Hand-over after the visit to a control-cabinet builder

They need an enclosure filter fan with a louvre. It goes into the cabinet wall, draws in room air through a filter and blows it inside. The air leaves by an outlet they already fit. Yearly volume is 60,000.

**Cooling.** The cabinet gives off 300 W, and its air may run 10 K above the room. Filter class is G3. Supply is 230 V, 50 Hz, fused at 6 A, with three 1.5 mm² wires including earth. Input is at most 25 W.

**Fitting.** The trade cut-out is 177 x 177 mm, in sheet of 1 to 4 mm, with no other holes. One person fits the unit from outside without tools, then wires it from inside. With the cabinet locked, nobody may be able to take it out.

**Room.** The front may be 225 mm square at most and stand 10 mm off the wall. Inside, there is 100 mm from the wall's outer face. Mass is at most 1.2 kg, because the fitter holds it in one hand.

**Filter change.** This is done from the aisle, without tools and with the fan running. Only the filter may come loose. Opening takes a pull of 25 N at most, and the opened front may reach 170 mm from the wall. Fingers must be kept from the blades to ISO 13857.

**Surroundings.** Workshop dust and splashes, IP54 from outside. Structural non-metallic parts must be UL 94 V-0.

**Cost.** The aim is a works cost of 15 euros, fan included.

**Maker.** Our own plastics moulding shop, with assembly by hand at a bench. We have no machine for laying liquid seals onto parts.

## Design

**How much air, and through how much filter**

The air must carry off 300 W plus the fan's own 19 W at a 10 K rise. That is 319 / (1.2 × 1005 × 10) = 0.0265 m³/s, or 95 m³/h. A standard 119 x 119 x 38 mm mains fan gives 160 m³/h in free air and takes 19 W, which leaves a margin for louvre and filter. It is a catalogue part, so the cost aim favours it over a special blower.

Bolting the fan straight behind the filter would be the shallowest layout. Only the 114 mm bore would then draw, and 0.0265 m³/s through 10,200 mm² is 2.6 m/s. I space the fan off with a flared duct instead. The grid behind the filter is 152 mm square with rounded corners, about 22,100 mm², so the speed falls to 1.2 m/s. The fan's seat lies 22 mm behind the filter, and the unit ends 86.5 mm behind the flange, inside the 100 mm allowed.

**Plastic body, split behind the grid**

Sheet steel is the obvious rival. Slats, front frame, tray walls and fan plate come to about 90,000 mm². In 1 mm steel that is 0.7 kg, and with 0.6 kg of fan and guard the unit reaches 1.3 kg, over the limit. Flame-retardant ABS V0 is lighter, gives springy clips in the same shot and suits our shop. All our rigid mouldings use it.

The housing and the duct cannot be one moulding. The space behind the grid is 152 mm wide and narrows to 114 mm at the fan, so a core would be trapped. The fan therefore sits on its own carrier, which snaps onto the back of the housing with four barbed posts and six hooks. Screws here would add bench time.

**Gripping any sheet from 1 to 4 mm**

The seal is a foam bead 3 mm high, 1.2 mm of it sunk in a groove. I want 30 to 50% squeeze, a window of only 0.6 mm, while the sheet varies by 3 mm. A single catch height cannot serve that.

Each corner gets four tongues with two square teeth each. As moulded, the eight tooth faces lie from 1.7 to 5.05 mm behind the flange, never more than 0.65 mm apart. The tongues are rooted at the back of the tray and bend inward as the sheet passes. The longest stroke is 2.4 mm on an 18.5 mm arm about 2.1 mm thick: 1.5 × 2.1 × 2.4 / 18.5² = 2.2% strain if the root is rigid. They stand outside closed tray walls, so air cannot slip past the filter there, and they can be pressed free only from inside the cabinet.

The foam pushes back with roughly 2,700 mm² × 0.04 MPa = 108 N at 40% squeeze, or 27 N a corner.

**Opening the front in a narrow aisle**

A lift-off louvre would leave a loose piece in the hand. One hinged at the top would have to be held up. I hinge it at the bottom, on two 2.8 mm pins, and stop it at 45°, where its own weight keeps it open. Its top edge then reaches about 147 mm from the wall; at 60° it would reach 178 mm, over the limit.

Two sprung catches hold the top. Each is 10 mm wide, with a 0.9 mm barb and a ramp that lets go when the top slat is pulled. I expect about 15 N.

The pins lie in open seats in two separate side covers, and the housing flange closes those seats. The pins therefore need no snap of their own. The covers also take the stop load, so their legs have square barbs that a pull cannot cam out. One cover shape serves both sides when turned round, which saves a tool.

**Splashes out, fingers out**

Eleven slats and a sill slope down and outward. They rise 13.4 mm on a 14.4 mm pitch. The 1 mm left between them lets the two mould halves meet without slides. The tray's floor falls 1° toward the front, so water drains outside.

With the louvre open and the filter out, the grid is the guard. Its slots are 7.6 mm at most, and the blades start 27 mm behind its front. ISO 13857 asks for 20 mm behind slots up to 8 mm, but 80 mm behind slots up to 10 mm, which would not fit. Inside the cabinet, a bought wire guard covers the fan.

**The filter and its seal**

The filter is a 10 mm lofted polyester felt of class G3, die-cut 0.4 to 0.9 mm a side larger than the tray at the grid, so its soft edges seal. Two webs on the louvre press it 3.5 mm into its seat.

The wall seal is polyurethane foam, moulded as an endless ring and glued into its groove, since we cannot lay a liquid seal.

**Mains and earth**

A three-pole spring terminal snaps into the carrier beside the fan and takes the electrician's wires in its upper entries. Short ready-made leads run from the lower entries to the fan's tabs and its M4 earth point. Toothed washers bite through the frame's paint at the earth lug and under the guard.

**What moulding asks of the shapes**

- Housing: four slides form the room under the corner clips. Windows under the barbs and behind the keepers let the mould reach them, and the carrier covers most of their area.
- Louvre and fan carrier: open-and-shut tools.
- Side cover: two slides, for the leg barbs.

At 60,000 a year these tools spread thinly.

**Order of assembly**

1. Glue the seal into the housing.
2. Lay the fan on the carrier, add washers and guard, and drive four 3.5 x 50 mm screws. They reach 10 mm into the bosses.
3. Snap in the terminal; fix the earth lug and then the fan lead.
4. Press the carrier onto the housing in the lever fixture until it snaps in.
5. Lay in the filter, set the louvre, and snap on the side covers, which trap its pins.
6. Test earth, insulation and direction of flow.

**Check against the brief**

- 300 W at 10 K: to be tested. It needs 95 m³/h; I estimate 110 m³/h with a clean filter.
- Filter class G3: met by the chosen grade.
- Supply and input: met, 230 V, 19 W, three poles for up to 2.5 mm².
- Cut-out 177 mm: met. The tray is 175 mm wide, and 176.6 mm high over its guides.
- Sheet 1 to 4 mm, fitted from outside by one person without tools: the teeth cover the range; the push by hand is to be tested.
- Locked cabinet: met, the tongues are freed only from inside.
- Front 225 mm: met, 202 mm.
- 10 mm off the wall: met, 8.7 mm over the name plate at the widest seal gap.
- 100 mm inside: met, 86.5 mm.
- Mass 1.2 kg: met, 1.0 kg.
- Filter change without tools, nothing else loose: missed. The stop holds only about 20 N at the top edge, an estimate to be tested, while a hand may still be pulling with 25 N as the catches let go. That pull acts 198 mm from the pins and the stop only about 24 mm, so it pushes each side cover outward with 25 × 198 / 24 / 2 = 103 N. Before release, the stop and the side covers' hold must be made to bear well over 25 N. It has still to be worked out which gives way first, the louvre's stop lugs, the horns that carry them or the covers' legs, and what size each then needs; the model does not have this change yet. Whether the covers stay on when the louvre is thrown open hard is to be tested.
- Pull of 25 N: to be tested.
- Open reach 170 mm: met, 147 mm.
- ISO 13857: met, 7.6 mm slots at 27 mm.
- IP54: to be tested. A level jet can pass the 1 mm lines between the slats and wet the filter.
- V-0: not yet shown. ABS V0 and a PA6 V0 terminal are chosen, but the ABS grade's UL listing must reach down to our thinnest section, 0.85 mm at the tips of the louvre's catches.
- 15 euros: not costed. The standard fan, the snaps and the shared side-cover tool serve it.

The seal's squeeze is to be tested too. Going by the tooth faces as moulded, a sheet just too thick for one of them leaves the seal at about 28%, under the 30% I want, unless the unit is pushed harder. But a tongue that holds by its second tooth stays bent by 0.9 to 1.5 mm, which tilts that face an estimated 0.15 to 0.4 mm toward the flange. In use the faces then lie at most about 0.5 mm apart, which gives (1.8 - 0.3 - 0.5) / 3 = 33%, so the moulded step of 0.65 mm stays.

Snapping on the carrier takes an estimated 200 N, still to be tested, which is too heavy for a bench hand at 60,000 a year. A simple lever fixture on the bench therefore presses it on. Its arm gives 5 : 1, which leaves about 40 N at the handle.

design.py (build123d, millimetres) builds the pieces and their assembly, and ends with product, the parts list, where each made piece names the folder of its shop programs. Its other words: bodies: what moves as one, the first standing still; joins: how the copies of a body hold; joints: a tree, each at 0 in the pose drawn; after: joints that move first; holds_by: the pair that keeps a setting, or hand, or load; stops: copies that meet at the end of a range; order: each copy with the way it comes from, and how far; show: about six seconds of the product at work; stands: false if it is held, hung or bolted down; mounted: what a wall, door or bench holds; part_of: the larger machine; limbs: a latch, tab or flap that bends as part of its piece; yearly: how many are made in a year; spec: the ratings, loads, sizes and flows of such a product; tools: tool points with their payload; harnesses: wires and cables with their ends, holds and runs, cut to length.

FILE: design.py
"""Snap-in enclosure filter fan with a fold-down louvre, 230 V, 19 W."""
import math

from build123d import *

# Pieces are drawn as seen from inside the cabinet: origin on the fan's axis, y up, z inward from the front face.
WALL, DRAFT, BLEND, PLAY = 2, 0.6, 0.6, 0.2

# Front: half widths at the face and at the back of the skirt
FACE, HALF, CORNER, SKIRT, SKIRT_Z = 100.5, 101, 4.3, 1.5, 5.5
SEAM, SEAM_R, SEAM_GAP = 83.4, 620, 0.4
GROOVES, GROOVE_PITCH = 37, 4.55
PRY_Y, PRY_W = 57.5, 4
RIB_XS, RIB_T = (87.2, 90.2, 93.2, 96.2), 1.2

# Louvre
WINDOW, CHEEK = 82.5, 1.4
SLATS, SLAT_PITCH, TOP_SLAT = 11, 14.4, 71.5
SLAT_RISE, SLAT_Z, TOP_SLAT_Z, HEEL_Z = 13.4, 18, 10, 1.8
BADGE_Y, BADGE_Z, FIELD_W, FIELD_H = 94, -1.2, 29.5, 10
BADGE = (0, 19.3, 18, 86.7), (BADGE_Z, 18, 16.2, 87.6)  # z, half widths below and above, lower edge
PIVOT_Y, PIVOT_Z, PIVOT_D, PIVOT_L, PIVOT_END = -97.5, 2.5, 2.8, 20, 81.5
BRACES, BRACE_X, BRACE_PITCH, BRACE_Z = 3, 66.5, 3.5, 11
OPEN, HORN_T, HORN_Z, HORN_H, HORN_END = 45, 3, 22, 4.6, 82
WEB_X, WEB_T, WEB_Z = 19, 1.5, 20.5

# Catches of the louvre with their keepers, and legs of the side covers with their ledges
CATCH_X, CATCH_SLOT = 29.5, 15
CATCH_W, CATCH_T, CATCH_BARB, CATCH_RAMP = 10, 1.5, 0.9, 0.7
KEEPER_W, KEEPER_T, KEEPER_IN, KEEPER_OUT, KEEPER_Z = 14, 3, 81.1, 82.3, 14
LEG_Y, LEG_W, LEG_BARB, LEG_RIBS, LEG_RIB_PITCH = 69, 14, 0.8, 4, 4
LEDGE, LEDGE_Z, KEY_L = 84.4, 15, 14

# Housing, for the trade cut-out 177 x 177 in sheet of 1 to 4
CUTOUT = 177
FLANGE, FLANGE_Z, SEAL_Z, LIP_W, LIP_Z = 98.5, 4, 6.5, 45, 4.8
TRAY, TRAY_Z = 87.5, 33
TONGUES, TONGUE_X, TONGUE_PITCH, TONGUE_Y, SLIT, RECESS = 4, 73.2, 3.6, 85.5, 1.2, 85
TONGUE_Z = 30  # rooted far enough back to spring
SHEET, SHEET_STEP = 1.7, 0.9  # from the flange to the first tooth, and from tongue to tongue
TOOTH, TOOTH_STEP, NOSE, SPLAY = 0.9, 0.65, 0.8, 0.2
HOOK_X, HOOK_Y, HOOK_W, HOOK_Z = 20, 85, 5, 37.5
HOOK_SLOT = 32  # the length of wall that springs with a hook
POST_R, POST_W, POST_T, POST_Z = 106, 6.2, 1.5, 39.5
BARB = 0.8  # of posts and hooks over the carrier, as much as they can spring
EYE_R, EYE_W, EYE_H = 104.6, 11, 6.4
GRID, GRID_R, GRID_Z, GRID_RINGS, GRID_PITCH = 152, 34, 27, 10, 8.8  # slots under 8 (ISO 13857)
SPRUE_D = 3.6
WELL_R, WELL_W, WELL_H, WELL_Z, WELL_WALL = 106.5, 8.6, 5.6, 26, 1.4
GASKET, GASKET_W, GASKET_R = 97.3, 3.6, 7
GASKET_H, GASKET_SUNK = 3, 1.2
MAT, MAT_T, MAT_R = 172, 10, 0.8

# Fan carrier
PLATE, PLATE_CORNER, PLATE_NOTCH, PLATE_Z = 86, 10, HOOK_Y - 0.15, TRAY_Z + WALL
DUCT, DUCT_BLEND, RIM, RIM_Z, SEAT_Z = 76, 12, 63, 51.5, 49
RELIEF_W, RIM_LUG_X = 27, 28
FINS, FIN_X, FIN_Y, FIN_PITCH = 3, -62.5, 64.5, 3.5
PAD_X, PAD_W, PAD_Z, PAD_HOLE_Y = -41, 34, 39, 77.3
FOOT_HOLE, FOOT_BARB, FOOT_L = 3.5, 0.4, 4.5
BOSS_D, PILOT_D, PILOT_L = 7, 2.7, 11.5

# Standard 119 x 119 x 38 fan with holes on a 104.8 square, its guard and its wiring
FAN, FAN_T, FAN_FLANGE, FAN_HOLES, FAN_BORE, FAN_HUB = 119, 38, 5.5, 104.8, 114, 55
FAN_Z = SEAT_Z + FAN_T
BLADES, BLADE_TWIST, STATOR_R, STATOR_L = 5, 55, 22, 28
WIRE, RINGS, RING_R, RING_PITCH, DISC, DEPTH = 1.5, 6, 30, 5.3, 51, 93
POLES, POLE_X, POLE_PITCH, POLE_W, POLE_H = 3, -43.5, 5, 17, 8  # live, neutral and earth alike
POLE_Y, POLE_Z = 64, 66  # clear of the fan's flange
SUPPLY_Y, SUPPLY_D, LEAD_Y, LEAD_D, ENTRY_Z, STRIP = 65.5, 3.6, 61.8, 2.6, 52.5, 9
PLUG_X, PLUG_Y, PLUG_Z, PLUG_L, TAB_PITCH = -55, 39, 79, 12, 7
EARTH_X, EARTH_Y, EARTH_Z, EARTH_L = -44, 51, 76.5, 8.5
LUG_T, LUG_L, LUG_TURN, CRIMP_D, CRIMP_L, WASHER_T = 0.8, 11, 45, 3.4, 5, 0.5

# Leads: their free lengths, and the points that the fitter lays them through, between the fan's flanges
FAN_LEAD, FAN_WAY = 43, [(-45, 55.5, 68.5), (-44, 49.5, 63.5), (-50, 43.5, 58.5)]
EARTH_LEAD, EARTH_WAY = 55, [(-36, 58, 74), (-28, 55.5, 78), (-21, 58, 70), (-28, 55.5, 63)]

ROOM, STEP = TRAY - WALL, TONGUE_X - WALL
SLAT_YS = [TOP_SLAT - SLAT_PITCH * k for k in range(SLATS, -1, -1)]
CORNERS = [Rot(Z=45 + 90 * k) for k in range(4)]
CATCH_KEEPERS = [Pos(s * CATCH_X, 0) for s in (-1, 1)]
LEDGES = [Rot(Z=a) * Pos(s * LEG_Y, 0) for a in (90, -90) for s in (-1, 1)]
HOOKS = [Rot(Z=a) * Pos(s * HOOK_X, 0) for a in (0, 90, -90) for s in (-1, 1)]
SCREWS = GridLocations(FAN_HOLES, FAN_HOLES, 2, 2).locations
FEET = [Pos(POLE_X, POLE_Y) * place for place in GridLocations(POLE_PITCH, 0, POLES, 1).locations]
EARTH = Pos(EARTH_X, EARTH_Y, EARTH_Z) * Rot(X=-90) * Rot(Z=-90)
LUG = EARTH * Pos(Z=WASHER_T) * Rot(Z=LUG_TURN)
CRIMP = Plane(LUG * Pos(0, LUG_L, CRIMP_D / 2) * Rot(X=-90))  # the face where the earth lead leaves the lug
# Toothed washers cut the fan's paint and stay sprung: at both faces of the earth lug, and under the guard's eyes
WASHERS = [EARTH, EARTH * Pos(Z=WASHER_T + LUG_T), *(Pos(Z=FAN_Z) * place for place in SCREWS)]
MAT_OUTLINE = [(s * x, s * y) for s in (1, -1) for x, y in (
    (MAT / 2, MAT / 2 - WALL), (STEP, MAT / 2 - WALL), (STEP, MAT / 2),
    (-STEP, MAT / 2), (-STEP, MAT / 2 - WALL), (-MAT / 2, MAT / 2 - WALL))]
RECESS_FLOOR = [(RECESS, SEAL_Z), (RECESS - 0.5, TONGUE_Z)]
UP = (Align.CENTER, Align.CENTER, Align.MIN)

# (y, z) lines of the louvre, bottom to top: its back edge, and the zigzag from slat to slat
HORN = [(-WINDOW - 0.5, FLANGE_Z), (-WINDOW - 0.25, HORN_Z), (-WINDOW + HORN_H + 1, HORN_Z), (-WINDOW + 8, SLAT_Z)]
LOUVRE_BACK = [(-FACE - 0.2, WALL), (PIVOT_Y - 2, WALL), (PIVOT_Y, FLANGE_Z), *HORN, (WINDOW - 0.5, SLAT_Z),
               (WINDOW + 0.5, FLANGE_Z), (FLANGE + 0.3, FLANGE_Z), (FLANGE + 0.4, SKIRT_Z), (HALF, SKIRT_Z)]
ZIGZAG = [(y + dy, z) for y in SLAT_YS for dy, z in ((0, HEEL_Z), (4.4, 3), (11.8, 12), (SLAT_RISE, SLAT_Z))][1:-2]
ZIGZAG += [(WINDOW - 0.5, TOP_SLAT_Z), (WINDOW, WALL)]


def bar(outline, width, x=0):
    """A (y, z) outline drawn out to a width, centred on x."""
    with BuildPart() as part:
        with BuildSketch(Plane.YZ.offset(x - width / 2)):
            Polygon(*outline, align=None)
        extrude(amount=width, dir=(1, 0, 0))
    return part.part


def block(w, h, z0, z1, x=0, y=0, r=0, draft=DRAFT):
    """A block that is w x h at z0 and narrows toward z1."""
    with BuildPart() as part:
        with BuildSketch(Plane((x, y, z0), (1, 0, 0), (0, 0, z1 - z0))):
            RectangleRounded(w, h, r) if r else Rectangle(w, h)
        extrude(amount=abs(z1 - z0), taper=draft)
    return part.part


def octagon(half, corner, z0, z1, draft=0):
    """A square plate with chamfered corners."""
    with BuildPart() as part:
        with BuildSketch(Plane((0, 0, z0), (1, 0, 0), (0, 0, z1 - z0))) as square:
            Rectangle(2 * half, 2 * half)
            chamfer(square.vertices(), corner)
        extrude(amount=abs(z1 - z0), taper=draft)
    return part.part


def barrel(half, draft=DRAFT):
    """The room between the two bowed seams, widening inward by its draft."""
    with BuildPart() as part:
        for turn, mode in ((0, Mode.ADD), (180, Mode.INTERSECT)):
            with Locations(Rot(Z=turn) * Pos(half, 0) * Rot(Y=draft) * Pos(-SEAM_R, 0)):
                Cylinder(SEAM_R, 2 * TRAY_Z, rotation=(0, 0, 90), mode=mode)
    return part.part


def catch():
    """An arm whose barb lies behind a keeper; the ramp sets the pull at which it lets go."""
    under, crest, tip = KEEPER_OUT + 0.05, KEEPER_OUT - CATCH_BARB, KEEPER_Z + 3
    with BuildPart() as arm:
        add(bar([(WINDOW, WALL), (under, KEEPER_Z), (crest, KEEPER_Z + CATCH_RAMP), (crest, KEEPER_Z + 1.2),
                 (WINDOW + 0.2, tip), (WINDOW + CATCH_T - 0.45, tip), (WINDOW + CATCH_T, WALL)], CATCH_W + 1))
        add(block(CATCH_W, 10, WALL, tip, y=WINDOW), mode=Mode.INTERSECT)
    return arm.part


def keeper():
    """A loop on the tray's wall for a catch."""
    front = KEEPER_Z - KEEPER_T
    with BuildPart() as loop:
        add(block(KEEPER_W, 5, KEEPER_Z, front, y=KEEPER_IN + 2.5, draft=0))
        add(block(CATCH_W + 4 * PLAY, 5, KEEPER_Z, front, y=KEEPER_OUT + 2.5, draft=0), mode=Mode.SUBTRACT)
    return loop.part


def leg():
    """A tapered arm whose square barb lies behind a ledge, so that no pull cams it out."""
    crest, tip = LEDGE + LEG_BARB, LEDGE_Z + 3
    with BuildPart() as arm:
        add(bar([(WINDOW, WALL), (crest + 0.15, WALL), (crest + 0.1, SKIRT_Z), (LEDGE - 0.05, LEDGE_Z - 1),
                 (LEDGE - 0.05, LEDGE_Z), (crest, LEDGE_Z), (crest, LEDGE_Z + 1), (LEDGE - 0.3, tip), (WINDOW + 0.15, tip)],
                LEG_W + 1))
        add(block(LEG_W, 10, WALL, tip, y=WINDOW), mode=Mode.INTERSECT)
    return arm.part


def louvre_hollow(cheek):
    """The room behind the slats, the two bands and the name plate."""
    lip = HALF - SKIRT
    with BuildPart() as hollow:
        add(bar([(-HALF, WALL), (-WINDOW - 1.5, WALL), *ZIGZAG, (lip - 0.3, WALL), (lip, SKIRT_Z),
                 (lip, HORN_Z + 1), (-HALF, HORN_Z + 1)], 2 * HALF))
        add(barrel(SEAM - cheek), mode=Mode.INTERSECT)
        add(block(FIELD_W + 6, FIELD_H + 2, WALL, 1.2, y=BADGE_Y - 1, draft=30))
    return hollow.part


def catch_slot(x):
    """The slot in the top slat, in front of a catch."""
    return bar([(WINDOW - 1.5, WALL), (WINDOW, WALL), (KEEPER_OUT + 0.05, KEEPER_Z),
                (KEEPER_OUT, KEEPER_Z + 1), (WINDOW - 1.35, KEEPER_Z + 1)], CATCH_SLOT, x)


def slats():
    """Slats that shed water outward; the top one ends under the band, the lowest is the sill."""
    with BuildSketch() as section:
        with BuildLine():
            top = FilletPolyline((0, 0.2), (3.7, 1.2), (12.6, 11.5), (SLAT_RISE, SLAT_Z), radius=5)
            under = FilletPolyline((0, HEEL_Z), (2.6, 2.7), (10.9, 12.3), (SLAT_RISE - 1.8, SLAT_Z), radius=3.2)
            Line(top @ 0, under @ 0)
            Line(top @ 1, under @ 1)
        make_face()
    with BuildPart() as row:
        with BuildSketch(Plane.YZ.offset(-HALF)):
            with Locations([(y, 0) for y in SLAT_YS]):
                add(section.sketch)
        extrude(amount=2 * HALF, dir=(1, 0, 0))
        add(bar([(-ROOM, 0), (WINDOW, 0), ZIGZAG[-1], ZIGZAG[-2], (TOP_SLAT, TOP_SLAT_Z), (TOP_SLAT, HORN_Z),
                 (-ROOM, HORN_Z)], 2 * HALF), mode=Mode.INTERSECT)
        add(barrel(SEAM - CHEEK / 2), mode=Mode.INTERSECT)
    return row.part


def stop_lug():
    """A lug on the horn behind the sill; when the louvre is open it lies on the back of a side cover, beside its leg."""
    turn = math.radians(OPEN)
    low, high = [(y, PIVOT_Z + (y - PIVOT_Y) * math.tan(turn) + (WALL - PIVOT_Z) / math.cos(turn))
                 for y in (-WINDOW - 0.2, -WINDOW + HORN_H)]
    return bar([low, high, (high[0], HORN_Z), HORN[1]], 5, HORN_END - 2.5)


def brace():
    """A ribbed box under the end of the sill, which leads the stop's load from the horn to the pivot."""
    back = PIVOT_Z + PIVOT_D / 2 - 0.05
    with BuildPart() as ribs:
        with GridLocations(BRACE_PITCH, 0, BRACES, 1):
            add(block(CHEEK, 40, WALL, BRACE_Z, BRACE_X, -WINDOW))
        add(bar([(PIVOT_Y, WALL), (PIVOT_Y, back), (0.4 - ROOM, back), (0.7 - ROOM, ZIGZAG[1][1]), ZIGZAG[1], ZIGZAG[0],
                 (-WINDOW - 1, WALL)], 2 * HALF), mode=Mode.INTERSECT)
        add(block(CHEEK, -PIVOT_Y - WINDOW - 1, WALL, back, STEP + 1.8, (PIVOT_Y - WINDOW - 1) / 2))
        add(block(14, CHEEK, back, BRACE_Z, BRACE_X + BRACE_PITCH, 0.2 - WINDOW))
    return ribs.part


def make_louvre():
    with BuildPart() as window:
        add(bar([(-WINDOW, -1), *ZIGZAG, (WINDOW, -1)], 2 * HALF))
        add(barrel(SEAM - CHEEK - 0.05, -DRAFT), mode=Mode.INTERSECT)
    # The webs tie the slats, press the mat on its seat, and bear under the tray's roof against the catches' lift
    with BuildPart() as webs:
        add([block(WEB_T, 2 * HALF, 1.5, HORN_Z, s * WEB_X) for s in (-1, 1)])
        sill, roof = SLAT_YS[0] + SLAT_RISE - 1.5, ROOM - PLAY / 2
        add(bar([(sill, 0), (roof, 0), (roof - 0.05, SEAL_Z), (roof - 0.7, TOP_SLAT_Z + 2.5), (GRID / 2 + 4, WEB_Z),
                 (sill + 0.3, WEB_Z)], 2 * HALF), mode=Mode.INTERSECT)
    with BuildPart() as horns:
        add(bar([*HORN, ZIGZAG[1], ZIGZAG[0]], 2 * HALF))
        add(barrel(SEAM - HORN_T), mode=Mode.SUBTRACT)
    stop = [stop_lug(), brace()]
    with BuildPart() as louvre:
        add(bar([(FACE, 0), (-FACE, 0), *LOUVRE_BACK], 2 * HALF))
        add(louvre_hollow(CHEEK), mode=Mode.SUBTRACT)
        add([webs.part, horns.part])
        add(barrel(SEAM), mode=Mode.INTERSECT)
        add(window.part, mode=Mode.SUBTRACT)
        add(slats())
        add(stop + [part.mirror(Plane.YZ) for part in stop])
        for z, foot, head, y in BADGE:  # raised name plate with a sunk field
            with BuildSketch(Plane.XY.offset(z)):
                Polygon((-foot, y), (foot, y), (head, FACE + z / 6), (-head, FACE + z / 6), align=None)
        loft(ruled=True)
        add(block(FIELD_W, FIELD_H, BADGE_Z, BADGE_Z + 0.4, y=BADGE_Y), mode=Mode.SUBTRACT)
        for s in (-1, 1):
            add(catch_slot(s * CATCH_X), mode=Mode.SUBTRACT)
            add(Pos(s * CATCH_X, 0) * catch())
            with Locations((s * (PIVOT_END - PIVOT_L / 2), PIVOT_Y, PIVOT_Z)):  # pivot
                Cylinder(PIVOT_D / 2, PIVOT_L, rotation=(0, 90, 0))
    return louvre.part


def cover_hollow():
    """The room inside the skirt."""
    with BuildPart() as hollow:
        add(octagon(HALF - SKIRT, CORNER - 0.9, SKIRT_Z, WALL, 5))
        fillet(hollow.edges().group_by(Axis.Z)[0], BLEND)
    return hollow.part


def pivot_seat(y):
    """A half-round seat for a pivot of the louvre, which the flange closes."""
    with BuildPart() as seat:
        with BuildSketch(Plane.YZ.offset(PIVOT_END + PLAY)):
            with Locations((y, PIVOT_Z + 1)):
                SlotCenterToCenter(2, PIVOT_D + PLAY, rotation=90)
        extrude(amount=-10)
    return seat.part


def make_side_cover():
    with BuildPart() as cover:
        add(octagon(HALF, CORNER, SKIRT_Z, 0, math.degrees(math.atan((HALF - FACE) / SKIRT_Z))))
        add(cover_hollow(), mode=Mode.SUBTRACT)
        split(bisect_by=Plane.YZ)
        for s in (-1, 1):  # a seat and a leg at both ends, so that it serves either side
            add(block(12, 5.5, WALL, FLANGE_Z, PIVOT_END - 3, s * (PIVOT_Y + 0.4)))
            add(pivot_seat(s * PIVOT_Y), mode=Mode.SUBTRACT)
            add(Pos(0, s * LEG_Y) * Rot(Z=-90) * leg())
            with GridLocations(0, LEG_RIB_PITCH, 1, LEG_RIBS):  # cross ribs take the stop's twist
                add(block(RIB_XS[-1] - LEDGE, RIB_T, WALL, FLANGE_Z, (RIB_XS[-1] + LEDGE) / 2, s * LEG_Y))
            add(block(1.4, 54, WALL, FLANGE_Z, WINDOW + 1.4, s * (FLANGE - 29)))  # rib beside the stop
        add(barrel(SEAM + SEAM_GAP), mode=Mode.SUBTRACT)
        add(block(1.4, 110, WALL, KEEPER_Z, ROOM - 0.8))  # on the tray's wall, so that it can't tilt off
        add(block(RIB_T, 2 * LEG_Y, WALL, SKIRT_Z, ROOM - 0.85))  # it runs on low to the legs
        add([block(RIB_T, 2 * FLANGE - 4, WALL, FLANGE_Z, x) for x in RIB_XS])  # ribs on the flange
        add(block(PRY_W, PRY_W, SKIRT_Z, WALL, FACE, PRY_Y), mode=Mode.SUBTRACT)
        with GridLocations(0, GROOVE_PITCH, 1, GROOVES):
            add(bar([(-0.6, -0.1), (0.6, -0.1), (0, 0.3)], 40, TRAY), mode=Mode.SUBTRACT)
    return cover.part


def tongue(k):
    """(y, z) outline of a corner clip's tongue, from its root round the tip. One of its two square teeth stands
    behind the sheet, while the step before that tooth lies against the edge of the cut-out."""
    y, z = CUTOUT / 2 + SPLAY * k, SEAL_Z + SHEET + SHEET_STEP * k
    crest = y + 2 * TOOTH  # low enough to pass between tray and cut-out
    return [(TONGUE_Y, TONGUE_Z), (y - 1, z - NOSE), (y, z - NOSE), (y, z), (y + TOOTH, z), (y + TOOTH, z + TOOTH_STEP),
            (crest, z + TOOTH_STEP), (crest, z + 1.6), (CUTOUT / 2 - 0.2, 22), (TRAY - 0.2, TRAY_Z), (TONGUE_Y, TRAY_Z)]


def tray_room():
    """The inside of the tray, stepped in under the corner clips."""
    with BuildPart() as room:
        add(block(2 * ROOM, 2 * (ROOM - WALL), FLANGE_Z, TRAY_Z - WALL, draft=1))
        add(block(2 * STEP, 2 * ROOM, FLANGE_Z, TRAY_Z - WALL, draft=1))
        fillet(room.edges() - room.edges().group_by(Axis.Z)[0], BLEND)
    return room.part


def back_pockets():
    """Wells that give the posts their springy length, and windows behind keepers and ledges, which the carrier covers."""
    well = block(WELL_W, WELL_H, TRAY_Z, WELL_Z, y=WELL_R)
    window = block(KEEPER_W + 0.6, 5.2, TRAY_Z, KEEPER_Z, y=ROOM - 2.5)
    slot = block(LEG_W + 1.2, 2.4, TRAY_Z, LEDGE_Z, y=LEDGE)
    return [place * pocket for pocket, places in ((well, CORNERS), (window, CATCH_KEEPERS), (slot, LEDGES)) for place in places]


def barb_windows():
    """Windows under the barbs of posts and hooks; those at the hooks free the wall from the floor, so that it springs."""
    post = block(POST_W + 0.6, 1.5, WELL_Z - WELL_WALL, PLATE_Z, y=POST_R + POST_T + 0.75)
    hook = block(HOOK_SLOT, 1.2, TRAY_Z - WALL - 1, PLATE_Z, y=HOOK_Y - 0.6, r=0.5, draft=0)
    return [place * post for place in CORNERS] + [place * hook for place in HOOKS]


def gasket_ring(height):
    with BuildPart() as ring:
        with BuildSketch(Plane.XY.offset(SEAL_Z - GASKET_SUNK)):
            RectangleRounded(2 * GASKET, 2 * GASKET, GASKET_R)
            offset(amount=-GASKET_W, mode=Mode.SUBTRACT)
        extrude(amount=height)
    return ring.part


def mat_grid():
    """Rings and spokes that carry the mat and keep fingers off the impeller."""
    with BuildPart() as grid:
        rib = [(-0.6, GRID_Z), (0.6, GRID_Z), (0.8, TRAY_Z), (-0.8, TRAY_Z)]
        with BuildSketch(Plane.XZ):
            with Locations([(GRID_PITCH * (k + 1), 0) for k in range(GRID_RINGS)]):
                Polygon(*rib, align=None)
        revolve()
        with PolarLocations(GRID_PITCH + HALF / 2, 8):
            add(bar([(1.6 * y, z) for y, z in rib], HALF))
        add(block(GRID + WALL, GRID + WALL, GRID_Z, TRAY_Z, r=GRID_R + 1, draft=0), mode=Mode.INTERSECT)
        with Locations((0, 0, TRAY_Z - WALL)):  # hub, with the stub of the sprue
            Cylinder(GRID_PITCH, WALL, align=UP)
            Cone(SPRUE_D / 2, SPRUE_D / 2 - 0.15, POST_Z - TRAY_Z + WALL, align=UP)
    return grid.part


def make_housing():
    with BuildPart() as post:
        add(block(POST_W, POST_T + 0.3, WELL_Z, POST_Z, y=POST_R + (POST_T + 0.3) / 2))
        crest = EYE_R + EYE_H / 2 + BARB
        with GridLocations(POST_W - 2, 0, 2, 1):
            add(bar([(POST_R + 1, PLATE_Z), (crest, PLATE_Z), (crest, PLATE_Z + 1.5), (crest - 1, POST_Z),
                     (POST_R + 1, POST_Z)], 1.6))
    nose = PLATE_NOTCH - BARB
    hook = bar([(HOOK_Y, TRAY_Z), (TRAY - 0.5, TRAY_Z), (TRAY - 0.6, HOOK_Z), (HOOK_Y + PLAY, HOOK_Z),
                (nose, PLATE_Z + 0.6), (nose, PLATE_Z), (HOOK_Y, PLATE_Z)], HOOK_W)
    ledge = bar([(ROOM + 0.1, SKIRT_Z), (LEDGE, LEDGE_Z), (ROOM + 0.1, LEDGE_Z)], LEG_W + 0.6)
    # A key stands between a side cover's outer ribs and keeps the leg on its ledge
    left, right = RIB_XS[-2] + (RIB_T + PLAY) / 2, RIB_XS[-1] - (RIB_T + PLAY) / 2
    key = bar([(left, FLANGE_Z), (right, FLANGE_Z), (right, FLANGE_Z - 1.1), (left + 0.9, WALL + 0.1), (left, WALL + 0.1)], KEY_L)
    key_y = LEG_Y + ((LEG_RIBS - 1) * LEG_RIB_PITCH + RIB_T + PLAY + KEY_L) / 2
    recess = [*RECESS_FLOOR, (TONGUE_Y, TONGUE_Z), (TONGUE_Y, TRAY_Z), (FLANGE, TRAY_Z), (FLANGE, SEAL_Z)]
    guide = [(TRAY - 1, SEAL_Z), (CUTOUT / 2 - PLAY, SEAL_Z), (TRAY - 0.3, TRAY_Z), (TRAY - 1, TRAY_Z)]
    with BuildPart() as housing:
        add(octagon(FLANGE, CORNER - 1, FLANGE_Z, SEAL_Z))
        add(block(LIP_W, HALF - FLANGE, SEAL_Z, LIP_Z, y=-(HALF + FLANGE) / 2, draft=0))  # drip lip
        add(gasket_ring(GASKET_SUNK), mode=Mode.SUBTRACT)
        add(block(2 * TRAY, 2 * TRAY, SEAL_Z, TRAY_Z, draft=1))
        with PolarLocations(0, 2):  # corner clips, outside the closed walls
            for s in (-1, 1):
                add(bar(guide, 6, s * (TONGUE_X - 3)))
                add(bar(recess, 20, s * (TONGUE_X + 10)), mode=Mode.SUBTRACT)
                add([bar(tongue(k), TONGUE_PITCH, s * (TONGUE_X + (k + 0.5) * TONGUE_PITCH)) for k in range(TONGUES)])
                add([block(SLIT, 10, TRAY_Z, SEAL_Z, s * (TONGUE_X + k * TONGUE_PITCH), TONGUE_Y + 4.9)
                     for k in range(TONGUES + 1)], mode=Mode.SUBTRACT)
                add(Rot(Z=90) * Pos(s * key_y, 0) * key)
        add(tray_room(), mode=Mode.SUBTRACT)
        add(block(GRID + 2 * WALL, GRID + 2 * WALL, TRAY_Z - WALL, GRID_Z, r=GRID_R + WALL))  # mat seat
        add(block(GRID, GRID, GRID_Z, TRAY_Z, r=GRID_R), mode=Mode.SUBTRACT)
        add(mat_grid())
        with Locations(CORNERS):
            add(block(WELL_W + 2 * WELL_WALL, WELL_H + 2 * WELL_WALL, TRAY_Z - WALL, WELL_Z - WELL_WALL, y=WELL_R))
        add(back_pockets(), mode=Mode.SUBTRACT)
        add([place * keeper() for place in CATCH_KEEPERS] + [place * ledge for place in LEDGES])
        add([place * post.part for place in CORNERS] + [place * hook for place in HOOKS])
        add(barb_windows(), mode=Mode.SUBTRACT)
    return housing.part


def make_gasket():
    with BuildPart() as gasket:
        add(gasket_ring(GASKET_H))
        fillet(gasket.edges().group_by(Axis.Z)[-1], 1.6)
    return gasket.part


def make_filter_mat():
    with BuildPart() as mat:  # class G3, a little oversize so that its edges seal in the tray
        with BuildSketch(Plane.XY.offset(GRID_Z)) as outline:
            Polygon(*MAT_OUTLINE, align=None)
            fillet(outline.vertices(), MAT_R)
        extrude(amount=-MAT_T)
    return mat.part


def funnel(inset):
    """The carrier's flared duct with its pad and the terminal's seat, solid, so far under the outer skin."""
    base, half = PLATE_Z - inset, DUCT - inset * math.tan(math.radians(22.5))
    with BuildPart() as body:
        add(block(2 * HALF, 2 * HALF, TRAY_Z - WALL, base, draft=0))
        add(block(2 * half, 2 * half, base, SEAT_Z - inset, r=half - RIM + 3, draft=45))
        fillet(body.faces().filter_by(Plane.XY).sort_by(Axis.Z)[1].inner_wires()[0].edges(), DUCT_BLEND + inset)
        add(block(PAD_W + 2 * inset, 30 + 2 * inset, RIM_Z, PAD_Z - inset, PAD_X, RIM + 14.9), mode=Mode.SUBTRACT)
        add(block(PAD_W - 0.5 - 2 * inset, 26 - 2 * inset, base, PAD_Z - inset, PAD_X, PLATE - 13))
        # The terminal's seat is level with the fan's and open to the duct
        add(block(POLE_W + 1 - 1.5 * inset, POLE_H + 3 - 1.5 * inset, base, SEAT_Z - inset, POLE_X, POLE_Y - 1.5))
    return body.part


def make_fan_carrier():
    with BuildPart() as rim:
        add(block(2 * RIM, 2 * RIM, SEAT_Z - WALL, RIM_Z, r=3))
        lugs = [Rot(Z=a) * Pos(x, RIM) for a in (0, 90, 180, 270) for x in (-RIM_LUG_X, RIM_LUG_X)]
        with Locations(lugs[1:]):  # the pad takes the place of the first
            add(block(6.4, 2.4, SEAT_Z - 3, RIM_Z + 1))
        add(block(2 * (RIM - WALL), 2 * (RIM - WALL), RIM_Z, SEAT_Z, r=1), mode=Mode.SUBTRACT)
        add(block(POLE_W + 2 * PLAY, POLE_H, RIM_Z, SEAT_Z, POLE_X, POLE_Y), mode=Mode.SUBTRACT)  # terminal's notch
        edge = FAN / 2 + PLAY - RIM
        with Locations(lugs):  # ribs that centre the fan over its bosses
            add(bar([(edge, SEAT_Z), (edge + 0.8, RIM_Z), (-1, RIM_Z), (-1, SEAT_Z)], RIB_T))
    with BuildPart() as fence:  # under the pad, it shuts a keeper's window off from the fan's suction
        add(block(KEEPER_W + 3.4, 12, PAD_Z - WALL, TRAY_Z, -CATCH_X, ROOM - 0.5))
        add(block(KEEPER_W + 0.8, 9.4, TRAY_Z, PAD_Z, -CATCH_X, ROOM - 0.5), mode=Mode.SUBTRACT)
        add(block(PAD_W - WALL, 20, TRAY_Z, PAD_Z, PAD_X, PLATE - 11, draft=0), mode=Mode.INTERSECT)
    with BuildPart() as carrier:
        add(funnel(0))
        add(octagon(PLATE + 0.1, PLATE_CORNER, TRAY_Z, DEPTH), mode=Mode.INTERSECT)
        add(rim.part)
        for k in range(FINS):  # fins beside the terminal
            with Locations(Pos(FIN_X - k * FIN_PITCH, FIN_Y - k * FIN_PITCH) * Rot(Z=45)):
                add(block(1.4, 6, PAD_Z - 1, SEAT_Z + 1 - 2 * k))
        add(funnel(WALL), mode=Mode.SUBTRACT)
        add(fence.part)
        with Locations((0, 0, SEAT_Z)):
            Cylinder(FAN_BORE / 2, 2 * WALL, mode=Mode.SUBTRACT)
        with Locations([Pos(Z=SEAT_Z) * place * Rot(X=180) for place in SCREWS]):  # blind bosses
            Cone(BOSS_D / 2 + 0.15, BOSS_D / 2, PILOT_L + 1.5, align=UP)
            Cone(PILOT_D / 2 + 0.06, PILOT_D / 2 - 0.06, PILOT_L, align=UP, mode=Mode.SUBTRACT)
            Cone(PILOT_D / 2 + 0.5, PILOT_D / 2, 0.7, align=UP, mode=Mode.SUBTRACT)
        with BuildSketch(Plane.XY.offset(TRAY_Z)):
            with PolarLocations(EYE_R, 4, 45):
                Rectangle(EYE_H, EYE_W)
            with PolarLocations(PLATE_NOTCH + 2, 4):
                Rectangle(4, 2 * HOOK_X + HOOK_W + PLAY)  # its ends hang the carrier on the hooks
                Rectangle(9, RELIEF_W)
            with Locations((PAD_X, PAD_HOLE_Y)), GridLocations(0, POLE_PITCH, 1, POLES):  # spare fixing holes
                Circle(1.4)
            with Locations(FEET):  # for the terminal's snap-in feet
                Rectangle(FOOT_HOLE, FOOT_HOLE)
        extrude(amount=RIM_Z - TRAY_Z, mode=Mode.SUBTRACT)
    return carrier.part


def venturi(throat, mouth, side):
    """A round passage through the fan that flares at both ends, trimmed to a square."""
    with BuildPart() as part:
        with BuildSketch(Plane.XZ):
            Polygon((0, SEAT_Z), (mouth, SEAT_Z), (throat, SEAT_Z + 10), (throat, FAN_Z - 10), (mouth, FAN_Z),
                    (0, FAN_Z), align=None)
        revolve()
        add(block(side, side, SEAT_Z, FAN_Z, draft=0), mode=Mode.INTERSECT)
    return part.part


def tabs(thick):
    """The fan's two flat supply tabs, or the springy slots that grip them."""
    return [block(thick, 2.8, PLUG_Z, PLUG_Z - 5, PLUG_X, PLUG_Y + s * TAB_PITCH / 2, draft=0) for s in (-1, 1)]


def make_fan_frame():
    with BuildPart() as frame:
        add([block(FAN, FAN, z, z + FAN_FLANGE, r=7, draft=0) for z in (SEAT_Z, FAN_Z - FAN_FLANGE)])
        add(venturi(FAN / 2 - 0.5, 66, FAN))
        add([block(7, 13, PLUG_Z, FAN_Z, PLUG_X, PLUG_Y, draft=0), *tabs(0.5)])  # supply tabs 2.8 x 0.5
        with Locations(EARTH):  # earth point M4
            add(block(8, 8, 0, -16, draft=0))
            Hole(2, EARTH_L)
        add(venturi(FAN_BORE / 2, 63, FAN_BORE + 1), mode=Mode.SUBTRACT)
        with BuildSketch(Plane.XY.offset(FAN_Z)):
            Circle(FAN_HUB / 2)
            with PolarLocations(0, 4), Locations((FAN_BORE / 4 + 1, -2)):
                Rectangle(FAN_BORE / 2, 4.5)
        extrude(amount=-4)
        with Locations((0, 0, FAN_Z - STATOR_L)):
            Cylinder(STATOR_R, STATOR_L, align=UP)
        with Locations(SCREWS):
            Cylinder(4.3 / 2, FAN_Z, align=UP, mode=Mode.SUBTRACT)
        add(block(34, 3, FAN_Z, FAN_Z - 2.5, 16 - FAN / 2, 2, draft=0), mode=Mode.SUBTRACT)  # lead channel
    return frame.part


def make_impeller():
    with BuildSketch(Plane.XY.offset(SEAT_Z + 5)) as root:
        with Locations((FAN_BORE / 2 - 17, 0)):
            Rectangle(31, 3)
    with BuildPart() as impeller:
        with Locations((0, 0, SEAT_Z + 3)):
            Cylinder(FAN_HUB / 2 - 0.5, 30, align=UP)
        with PolarLocations(0, BLADES):
            add(Solid.extrude_linear_with_rotation(root.sketch.face(), (0, 0, SEAT_Z + 5), (0, 0, 25), -BLADE_TWIST))
        with Locations((0, 0, FAN_Z - STATOR_L - 0.1)):
            Cylinder(STATOR_R + 0.05, STATOR_L, align=UP, mode=Mode.SUBTRACT)
    return impeller.part


def make_guard():
    eye, low, high, half = FAN_HOLES / math.sqrt(2), FAN_Z + WASHER_T + WIRE / 2, DEPTH - 1.3 * WIRE, 2.9
    with BuildPart() as hairpin:
        with BuildLine() as path:
            for y in (-half, half):
                FilletPolyline((DISC / 2 - 4, y, high), (eye - 10, y, high), (eye - 6, y, low), (eye, y, low), radius=2)
            ThreePointArc((eye, -half, low), (eye + half, 0, low), (eye, half, low))
        with BuildSketch(Plane((DISC / 2 - 4, -half, high), (0, 0, -1), (1, 0, 0))):
            Circle(WIRE / 2)
        sweep(path=path.wire())
    with BuildPart() as guard:
        with Locations((0, 0, DEPTH - WIRE / 2)):
            Cylinder(DISC / 2, WIRE)
            for k in range(RINGS):
                Torus(RING_R + k * RING_PITCH, WIRE / 2)
        add([place * hairpin.part for place in CORNERS])
    return guard.part


def pan_screw(d, length, head, height, point):
    with BuildPart() as screw:
        with BuildSketch(Plane.XZ) as half:
            Polygon((0, -length), (d / 2 - point / 2, -length), (d / 2, point - length), (d / 2, 0), (head / 2, 0),
                    (head / 2, height), (0, height), align=None)
            fillet(half.vertices().group_by(Axis.Y)[-1].sort_by(Axis.X)[-1], height / 2)
        revolve()
        with PolarLocations(0, 2, 45, 180):  # cross recess
            add(bar([(-d / 2, height), (0, height - 2), (d / 2, height)], 0.9), mode=Mode.SUBTRACT)
    return screw.part


def make_fan_screw():
    return pan_screw(3.5, 50, 6.6, 2.9, 2.8)


def make_earth_screw():
    return pan_screw(4, 8, 8, 3.1, 0.5)


def make_earth_lug():
    with BuildPart() as lug:
        Cylinder(4, LUG_T, align=UP)
        add(block(CRIMP_D - 0.4, LUG_L, 0, LUG_T, y=LUG_L / 2, draft=0))
        add(block(CRIMP_D, CRIMP_L, 0, CRIMP_D, y=LUG_L - CRIMP_L / 2, draft=0))  # crimped on strands and insulation
        fillet(lug.edges().filter_by(Axis.Y).group_by(Axis.Z)[-1], 1.2)
        Hole(4.3 / 2)
    return lug.part


def make_lock_washer():
    with BuildPart() as washer:
        Cylinder(4, WASHER_T, align=UP)
        Hole(4.3 / 2)
    return washer.part


def make_fan_plug():
    with BuildPart() as plug:
        add(block(6, 13, PLUG_Z, PLUG_Z - PLUG_L, PLUG_X, PLUG_Y, r=1.5, draft=0))
        add(tabs(0.44), mode=Mode.SUBTRACT)
    return plug.part


def make_terminal():
    peg, under, crest = (FOOT_HOLE - PLAY) / 2, SEAT_Z - WALL, FOOT_HOLE / 2 + FOOT_BARB
    prong = bar([(0.7, under + FOOT_L), (peg, under + FOOT_L), (peg, under), (crest, under), (peg - 0.3, under - 1.7),
                 (0.7, under - 1.7)], 2 * peg)
    low, high = POLE_Y - POLE_H / 2, POLE_Y + POLE_H / 2
    with BuildPart() as terminal:
        add(bar([(low, SEAT_Z), (high, SEAT_Z), (high, POLE_Z), (low, POLE_Z - 3.5)], POLE_W, POLE_X))
        with Locations(FEET):  # under each pole a split snap-in foot, rooted in a pocket
            add(block(FOOT_HOLE + 0.5, FOOT_HOLE + 1, SEAT_Z, under + FOOT_L, draft=0), mode=Mode.SUBTRACT)
            add([prong, Rot(Z=180) * prong])
        with Locations((POLE_X, 0)), GridLocations(POLE_PITCH, 0, POLES, 1):
            add(bar([(low + 0.6, POLE_Z - 4.7), (high - 0.6, POLE_Z - 1.7), (high - 0.6, POLE_Z), (low + 0.6, POLE_Z)], 3.8),
                mode=Mode.SUBTRACT)
            add(block(2.6, 3, ENTRY_Z + 4, ENTRY_Z + 5.5, y=high, draft=0), mode=Mode.SUBTRACT)  # release slot
            for y, d in ((SUPPLY_Y, SUPPLY_D), (LEAD_Y, LEAD_D)):  # entries, deeper than the stripped ends
                with Locations((0, y, ENTRY_Z)):
                    Cylinder(d / 2, POLE_Z - ENTRY_Z, align=UP, mode=Mode.SUBTRACT)
    return terminal.part


def at(x, y, z):
    """Where a point of a piece lies in the upright product."""
    return [-x, z, y + HALF]

if __name__ == "__main__":
    upright = Location(Plane(at(0, 0, 0), (-1, 0, 0), (0, 1, 0)))
    side_cover, fan_screw, lock_washer = make_side_cover(), make_fan_screw(), make_lock_washer()
    assembly = Compound(children=[
        upright * make_housing(),  # Housing-1
        upright * make_gasket(),  # Gasket-1
        upright * make_filter_mat(),  # Filter mat-1
        upright * make_louvre(),  # Louvre-1
        *[upright * Rot(Z=a) * side_cover for a in (0, 180)],  # Side cover
        upright * make_fan_carrier(),  # Fan carrier-1
        upright * make_fan_frame(),  # Fan frame-1
        upright * make_impeller(),  # Impeller-1
        upright * make_guard(),  # Guard-1
        *[upright * Pos(Z=FAN_Z + WASHER_T + WIRE) * place * fan_screw for place in SCREWS],  # Fan screw
        upright * make_terminal(),  # Terminal-1
        upright * make_fan_plug(),  # Fan plug-1
        upright * LUG * make_earth_lug(),  # Earth lug-1
        *[upright * place * lock_washer for place in WASHERS],  # Lock washer
        upright * EARTH * Pos(Z=LUG_T + 2 * WASHER_T) * make_earth_screw(),  # Earth screw-1
    ])

GREY = {"material": "ABS V0", "finish": "#cbd0cc plastic"}  # RAL 7035
FAN_UNIT = "AC axial fan 119 x 119 x 38, 230 V 19 W, 2650 rpm, 160 m3/h, impedance protected"
AMPS = 0.12
FRONT, BACK, TOP = [0, -1, 0], [0, 1, 0], [0, 0, 1]
CATCHES = {"left catch": CATCH_X, "right catch": -CATCH_X}
LIFT = 5  # degrees by which their ramps lift the catches when the top slat is pulled
product = {
    "name": "Enclosure filter fan with louvre",
    "yearly": 60000,
    "pieces": {
        "Housing": {"folder": "housing", **GREY},
        "Louvre": {"folder": "louvre", **GREY},
        "Side cover": {"folder": "side_cover", **GREY},
        "Fan carrier": {"folder": "fan_carrier", **GREY},
        "Gasket": {"folder": "gasket", "material": "foam", "finish": "black rubber"},  # skinned polyurethane, 40 kPa at 40%
        "Filter mat": {"folder": "filter_mat", "material": "felt", "finish": "white felt"},
        "Fan frame": {"bought": FAN_UNIT, "material": "aluminium A380", "finish": "black paint", "grams": 400,
                      "threads": [{"male": False, "d": 4, "pitch": 0.7, "from": [EARTH_X, EARTH_Y, EARTH_Z],
                                   "to": [EARTH_X, EARTH_Y - EARTH_L, EARTH_Z]}]},
        "Impeller": {"bought": FAN_UNIT, "material": "steel", "finish": "black paint", "grams": 150},
        "Guard": {"bought": "wire finger guard for 119 mm fans", "material": "steel", "finish": "chrome", "grams": 50},
        "Fan screw": {"bought": "TAPPING 3.5x50"},
        "Terminal": {"bought": "spring terminal block, 3 poles with two clamps each, 0.5 to 2.5 mm2, 400 V, snap-in feet",
                     "material": "PA6 V0", "finish": "#c9c8c0 plastic", "grams": 4},
        "Fan plug": {"bought": "insulated plug for two flat tabs 2.8 x 0.5, 250 V 6 A, moulded on its lead", "material": "PVC",
                     "finish": "black plastic", "grams": 2},
        "Earth lug": {"bought": "ring lug M4 for 0.5 to 1 mm2", "material": "copper", "finish": "tin", "grams": 0.5},
        "Earth screw": {"bought": "ISO7045 M4x8"},
        "Lock washer": {"bought": "toothed lock washer DIN 6798 A 4.3", "material": "steel", "finish": "zinc steel"},
    },
    "bodies": {"frame": ["Housing-1"], "louvre": ["Louvre-1"], "rotor": ["Impeller-1"]},
    "joins": [["Gasket-1", "Housing-1", "glue"],  # moulded and glued in, not foamed in place
              ["Fan carrier-1", "Housing-1", "snap"], ["Terminal-1", "Fan carrier-1", "snap"],
              ["Side cover-1", "Housing-1", "snap"], ["Side cover-2", "Housing-1", "snap"],
              ["Fan plug-1", "Fan frame-1", "press"]],  # sprung receptacles grip the tabs
    "joints": [
        {"name": "open", "type": "hinge", "on": "frame", "moves": "louvre", "at": at(0, PIVOT_Y, PIVOT_Z),
         "axis": [1, 0, 0], "range": [0, OPEN],
         "after": dict.fromkeys(CATCHES, LIFT),  # the pull itself lifts them, and they spring back once free
         "holds_by": ["left catch", "Housing-1"]},  # both catches hold
        {"name": "fan", "type": "hinge", "on": "frame", "moves": "rotor", "at": at(0, 0, FAN_Z - 15), "axis": BACK},
    ],
    "limbs": [{"name": name, "of": "Louvre-1", "at": at(x, WINDOW + CATCH_T / 2, WALL + 0.5), "axis": [1, 0, 0], "range": [0, LIFT],
               "box": [[x - CATCH_W / 2 - 1, WINDOW - 1.2, WALL + 0.5], [x + CATCH_W / 2 + 1, ROOM, SLAT_Z]]}
              for name, x in CATCHES.items()],
    "stops": [{"joint": "open", "at": 0, "between": ["Louvre-1", "Housing-1"]},
              *[{"joint": "open", "at": OPEN, "between": ["Louvre-1", f"Side cover-{k}"]} for k in (1, 2)]],
    # Poles from the fan's corner inward: L, N, PE. The leads' tips are stripped and compacted, and take the lower entries;
    # the upper ones stay free for the cabinet's wires
    "harnesses": [
        # A flat loop beside the earth screw; it has the most slack, so that it is the last to part
        {"name": "Earth lead", "after": "Earth screw-1",
         "ends": {"terminal": {"on": "Terminal-1", "by": "spring", "out": BACK,
                               "at": at(POLE_X + POLE_PITCH, LEAD_Y, ENTRY_Z + STRIP)},
                  "lug": {"on": "Fan frame-1", "drawn": "Earth lug-1", "by": "ring M4",
                          "at": at(*CRIMP.origin), "out": [-CRIMP.z_dir.X, CRIMP.z_dir.Z, 0]}},
         "runs": [["terminal", EARTH_LEAD, *(at(*point) for point in EARTH_WAY), "lug"]],
         "wires": [["PE", "terminal.1", "lug.1", "0.75 mm2 flex green-yellow"]]},
        # A sleeved S between the fan's ring and its screw, clear of the thread, with slack to draw the plug
        {"name": "Fan lead", "after": "Earth screw-1",
         "ends": {"terminal": {"on": "Terminal-1", "by": "spring", "out": BACK, "row": [-1, 0, 0], "pitch": POLE_PITCH,
                               "at": at(POLE_X - POLE_PITCH / 2, LEAD_Y, ENTRY_Z + STRIP)},
                  "plug": {"on": "Fan frame-1", "drawn": "Fan plug-1", "by": "spade 2.8", "after": "Fan plug-1",
                           "at": at(PLUG_X, PLUG_Y, PLUG_Z - PLUG_L), "out": FRONT, "row": [0, 0, -1], "pitch": TAB_PITCH}},
         "runs": [{"via": ["terminal", FAN_LEAD, *(at(*point) for point in FAN_WAY), "plug"], "cover": "grey sleeve"}],
         "wires": [["L", "terminal.1", "plug.1", "0.5 mm2 flex brown", AMPS],
                   ["N", "terminal.2", "plug.2", "0.5 mm2 flex blue", AMPS]]},
    ],
    "order": [
        {"put": ["Housing-1"]},
        {"put": ["Gasket-1"], "from": BACK, "travel": 40},
        {"group": "blower", "steps": [
            {"put": ["Fan carrier-1"]},
            {"put": ["Fan frame-1", "Impeller-1"], "from": BACK, "travel": 20},
            {"put": [f"Lock washer-{k}" for k in (3, 4, 5, 6)], "from": BACK, "travel": 20},
            {"put": ["Guard-1"], "from": BACK, "travel": 20},
            {"put": [f"Fan screw-{k}" for k in (1, 2, 3, 4)], "from": BACK, "travel": 60},
            {"put": ["Terminal-1"], "from": BACK, "travel": 50},
            {"put": ["Lock washer-1"], "from": TOP, "travel": 40},
            {"put": ["Earth lug-1"], "from": TOP, "travel": 40},
            {"put": ["Lock washer-2"], "from": TOP, "travel": 45},
            {"put": ["Earth screw-1"], "from": TOP, "travel": 60},
            {"put": ["Fan plug-1"], "path": [[0, -5.5, 0], [12, 0, 0]]}]},
        {"put": ["@blower"], "from": BACK, "travel": 20},
        {"put": ["Filter mat-1"], "from": FRONT, "travel": 40},
        {"put": ["Louvre-1"], "from": FRONT, "travel": 70},
        {"put": ["Side cover-1", "Side cover-2"], "from": FRONT, "travel": 100},
    ],
    "show": [{"move": {"fan": 1440}, "seconds": 2.5, "steady": True},
             {"move": dict.fromkeys(CATCHES, LIFT), "seconds": 0.1}, {"move": {"open": OPEN}, "seconds": 1.7},
             {"move": {"open": 0}, "seconds": 1.6}, {"move": dict.fromkeys(CATCHES, 0), "seconds": 0.1}],
    "stands": False,
    "mounted": ["Housing-1"],  # by its corner clips
    "part_of": "control cabinet",
    "spec": {"size": [2 * HALF, DEPTH - BADGE_Z, 2 * HALF], "grams": 1000, "volts": 230, "hz": 50, "amps": AMPS, "watts": 19,
             "watts_lost": 19, "cooling": "AF", "ip": 54,
             "mates": [["Housing-1", f"cutout {CUTOUT}"], ["Fan carrier-1", f"holes {FAN_HOLES}"]],
             # The soft mat is bent forward at its top edge and drawn up out of the open louvre
             "swap": {"pull": [0, -0.6, 0.8], "grip": "Filter mat-1", "release": "open", "live": True, "tools": False},
             "flows": [{"of": "air", "bar": 0.001, "in": at(0, 8, 2), "out": at(30, 25, FAN_Z + 1)}]},
}
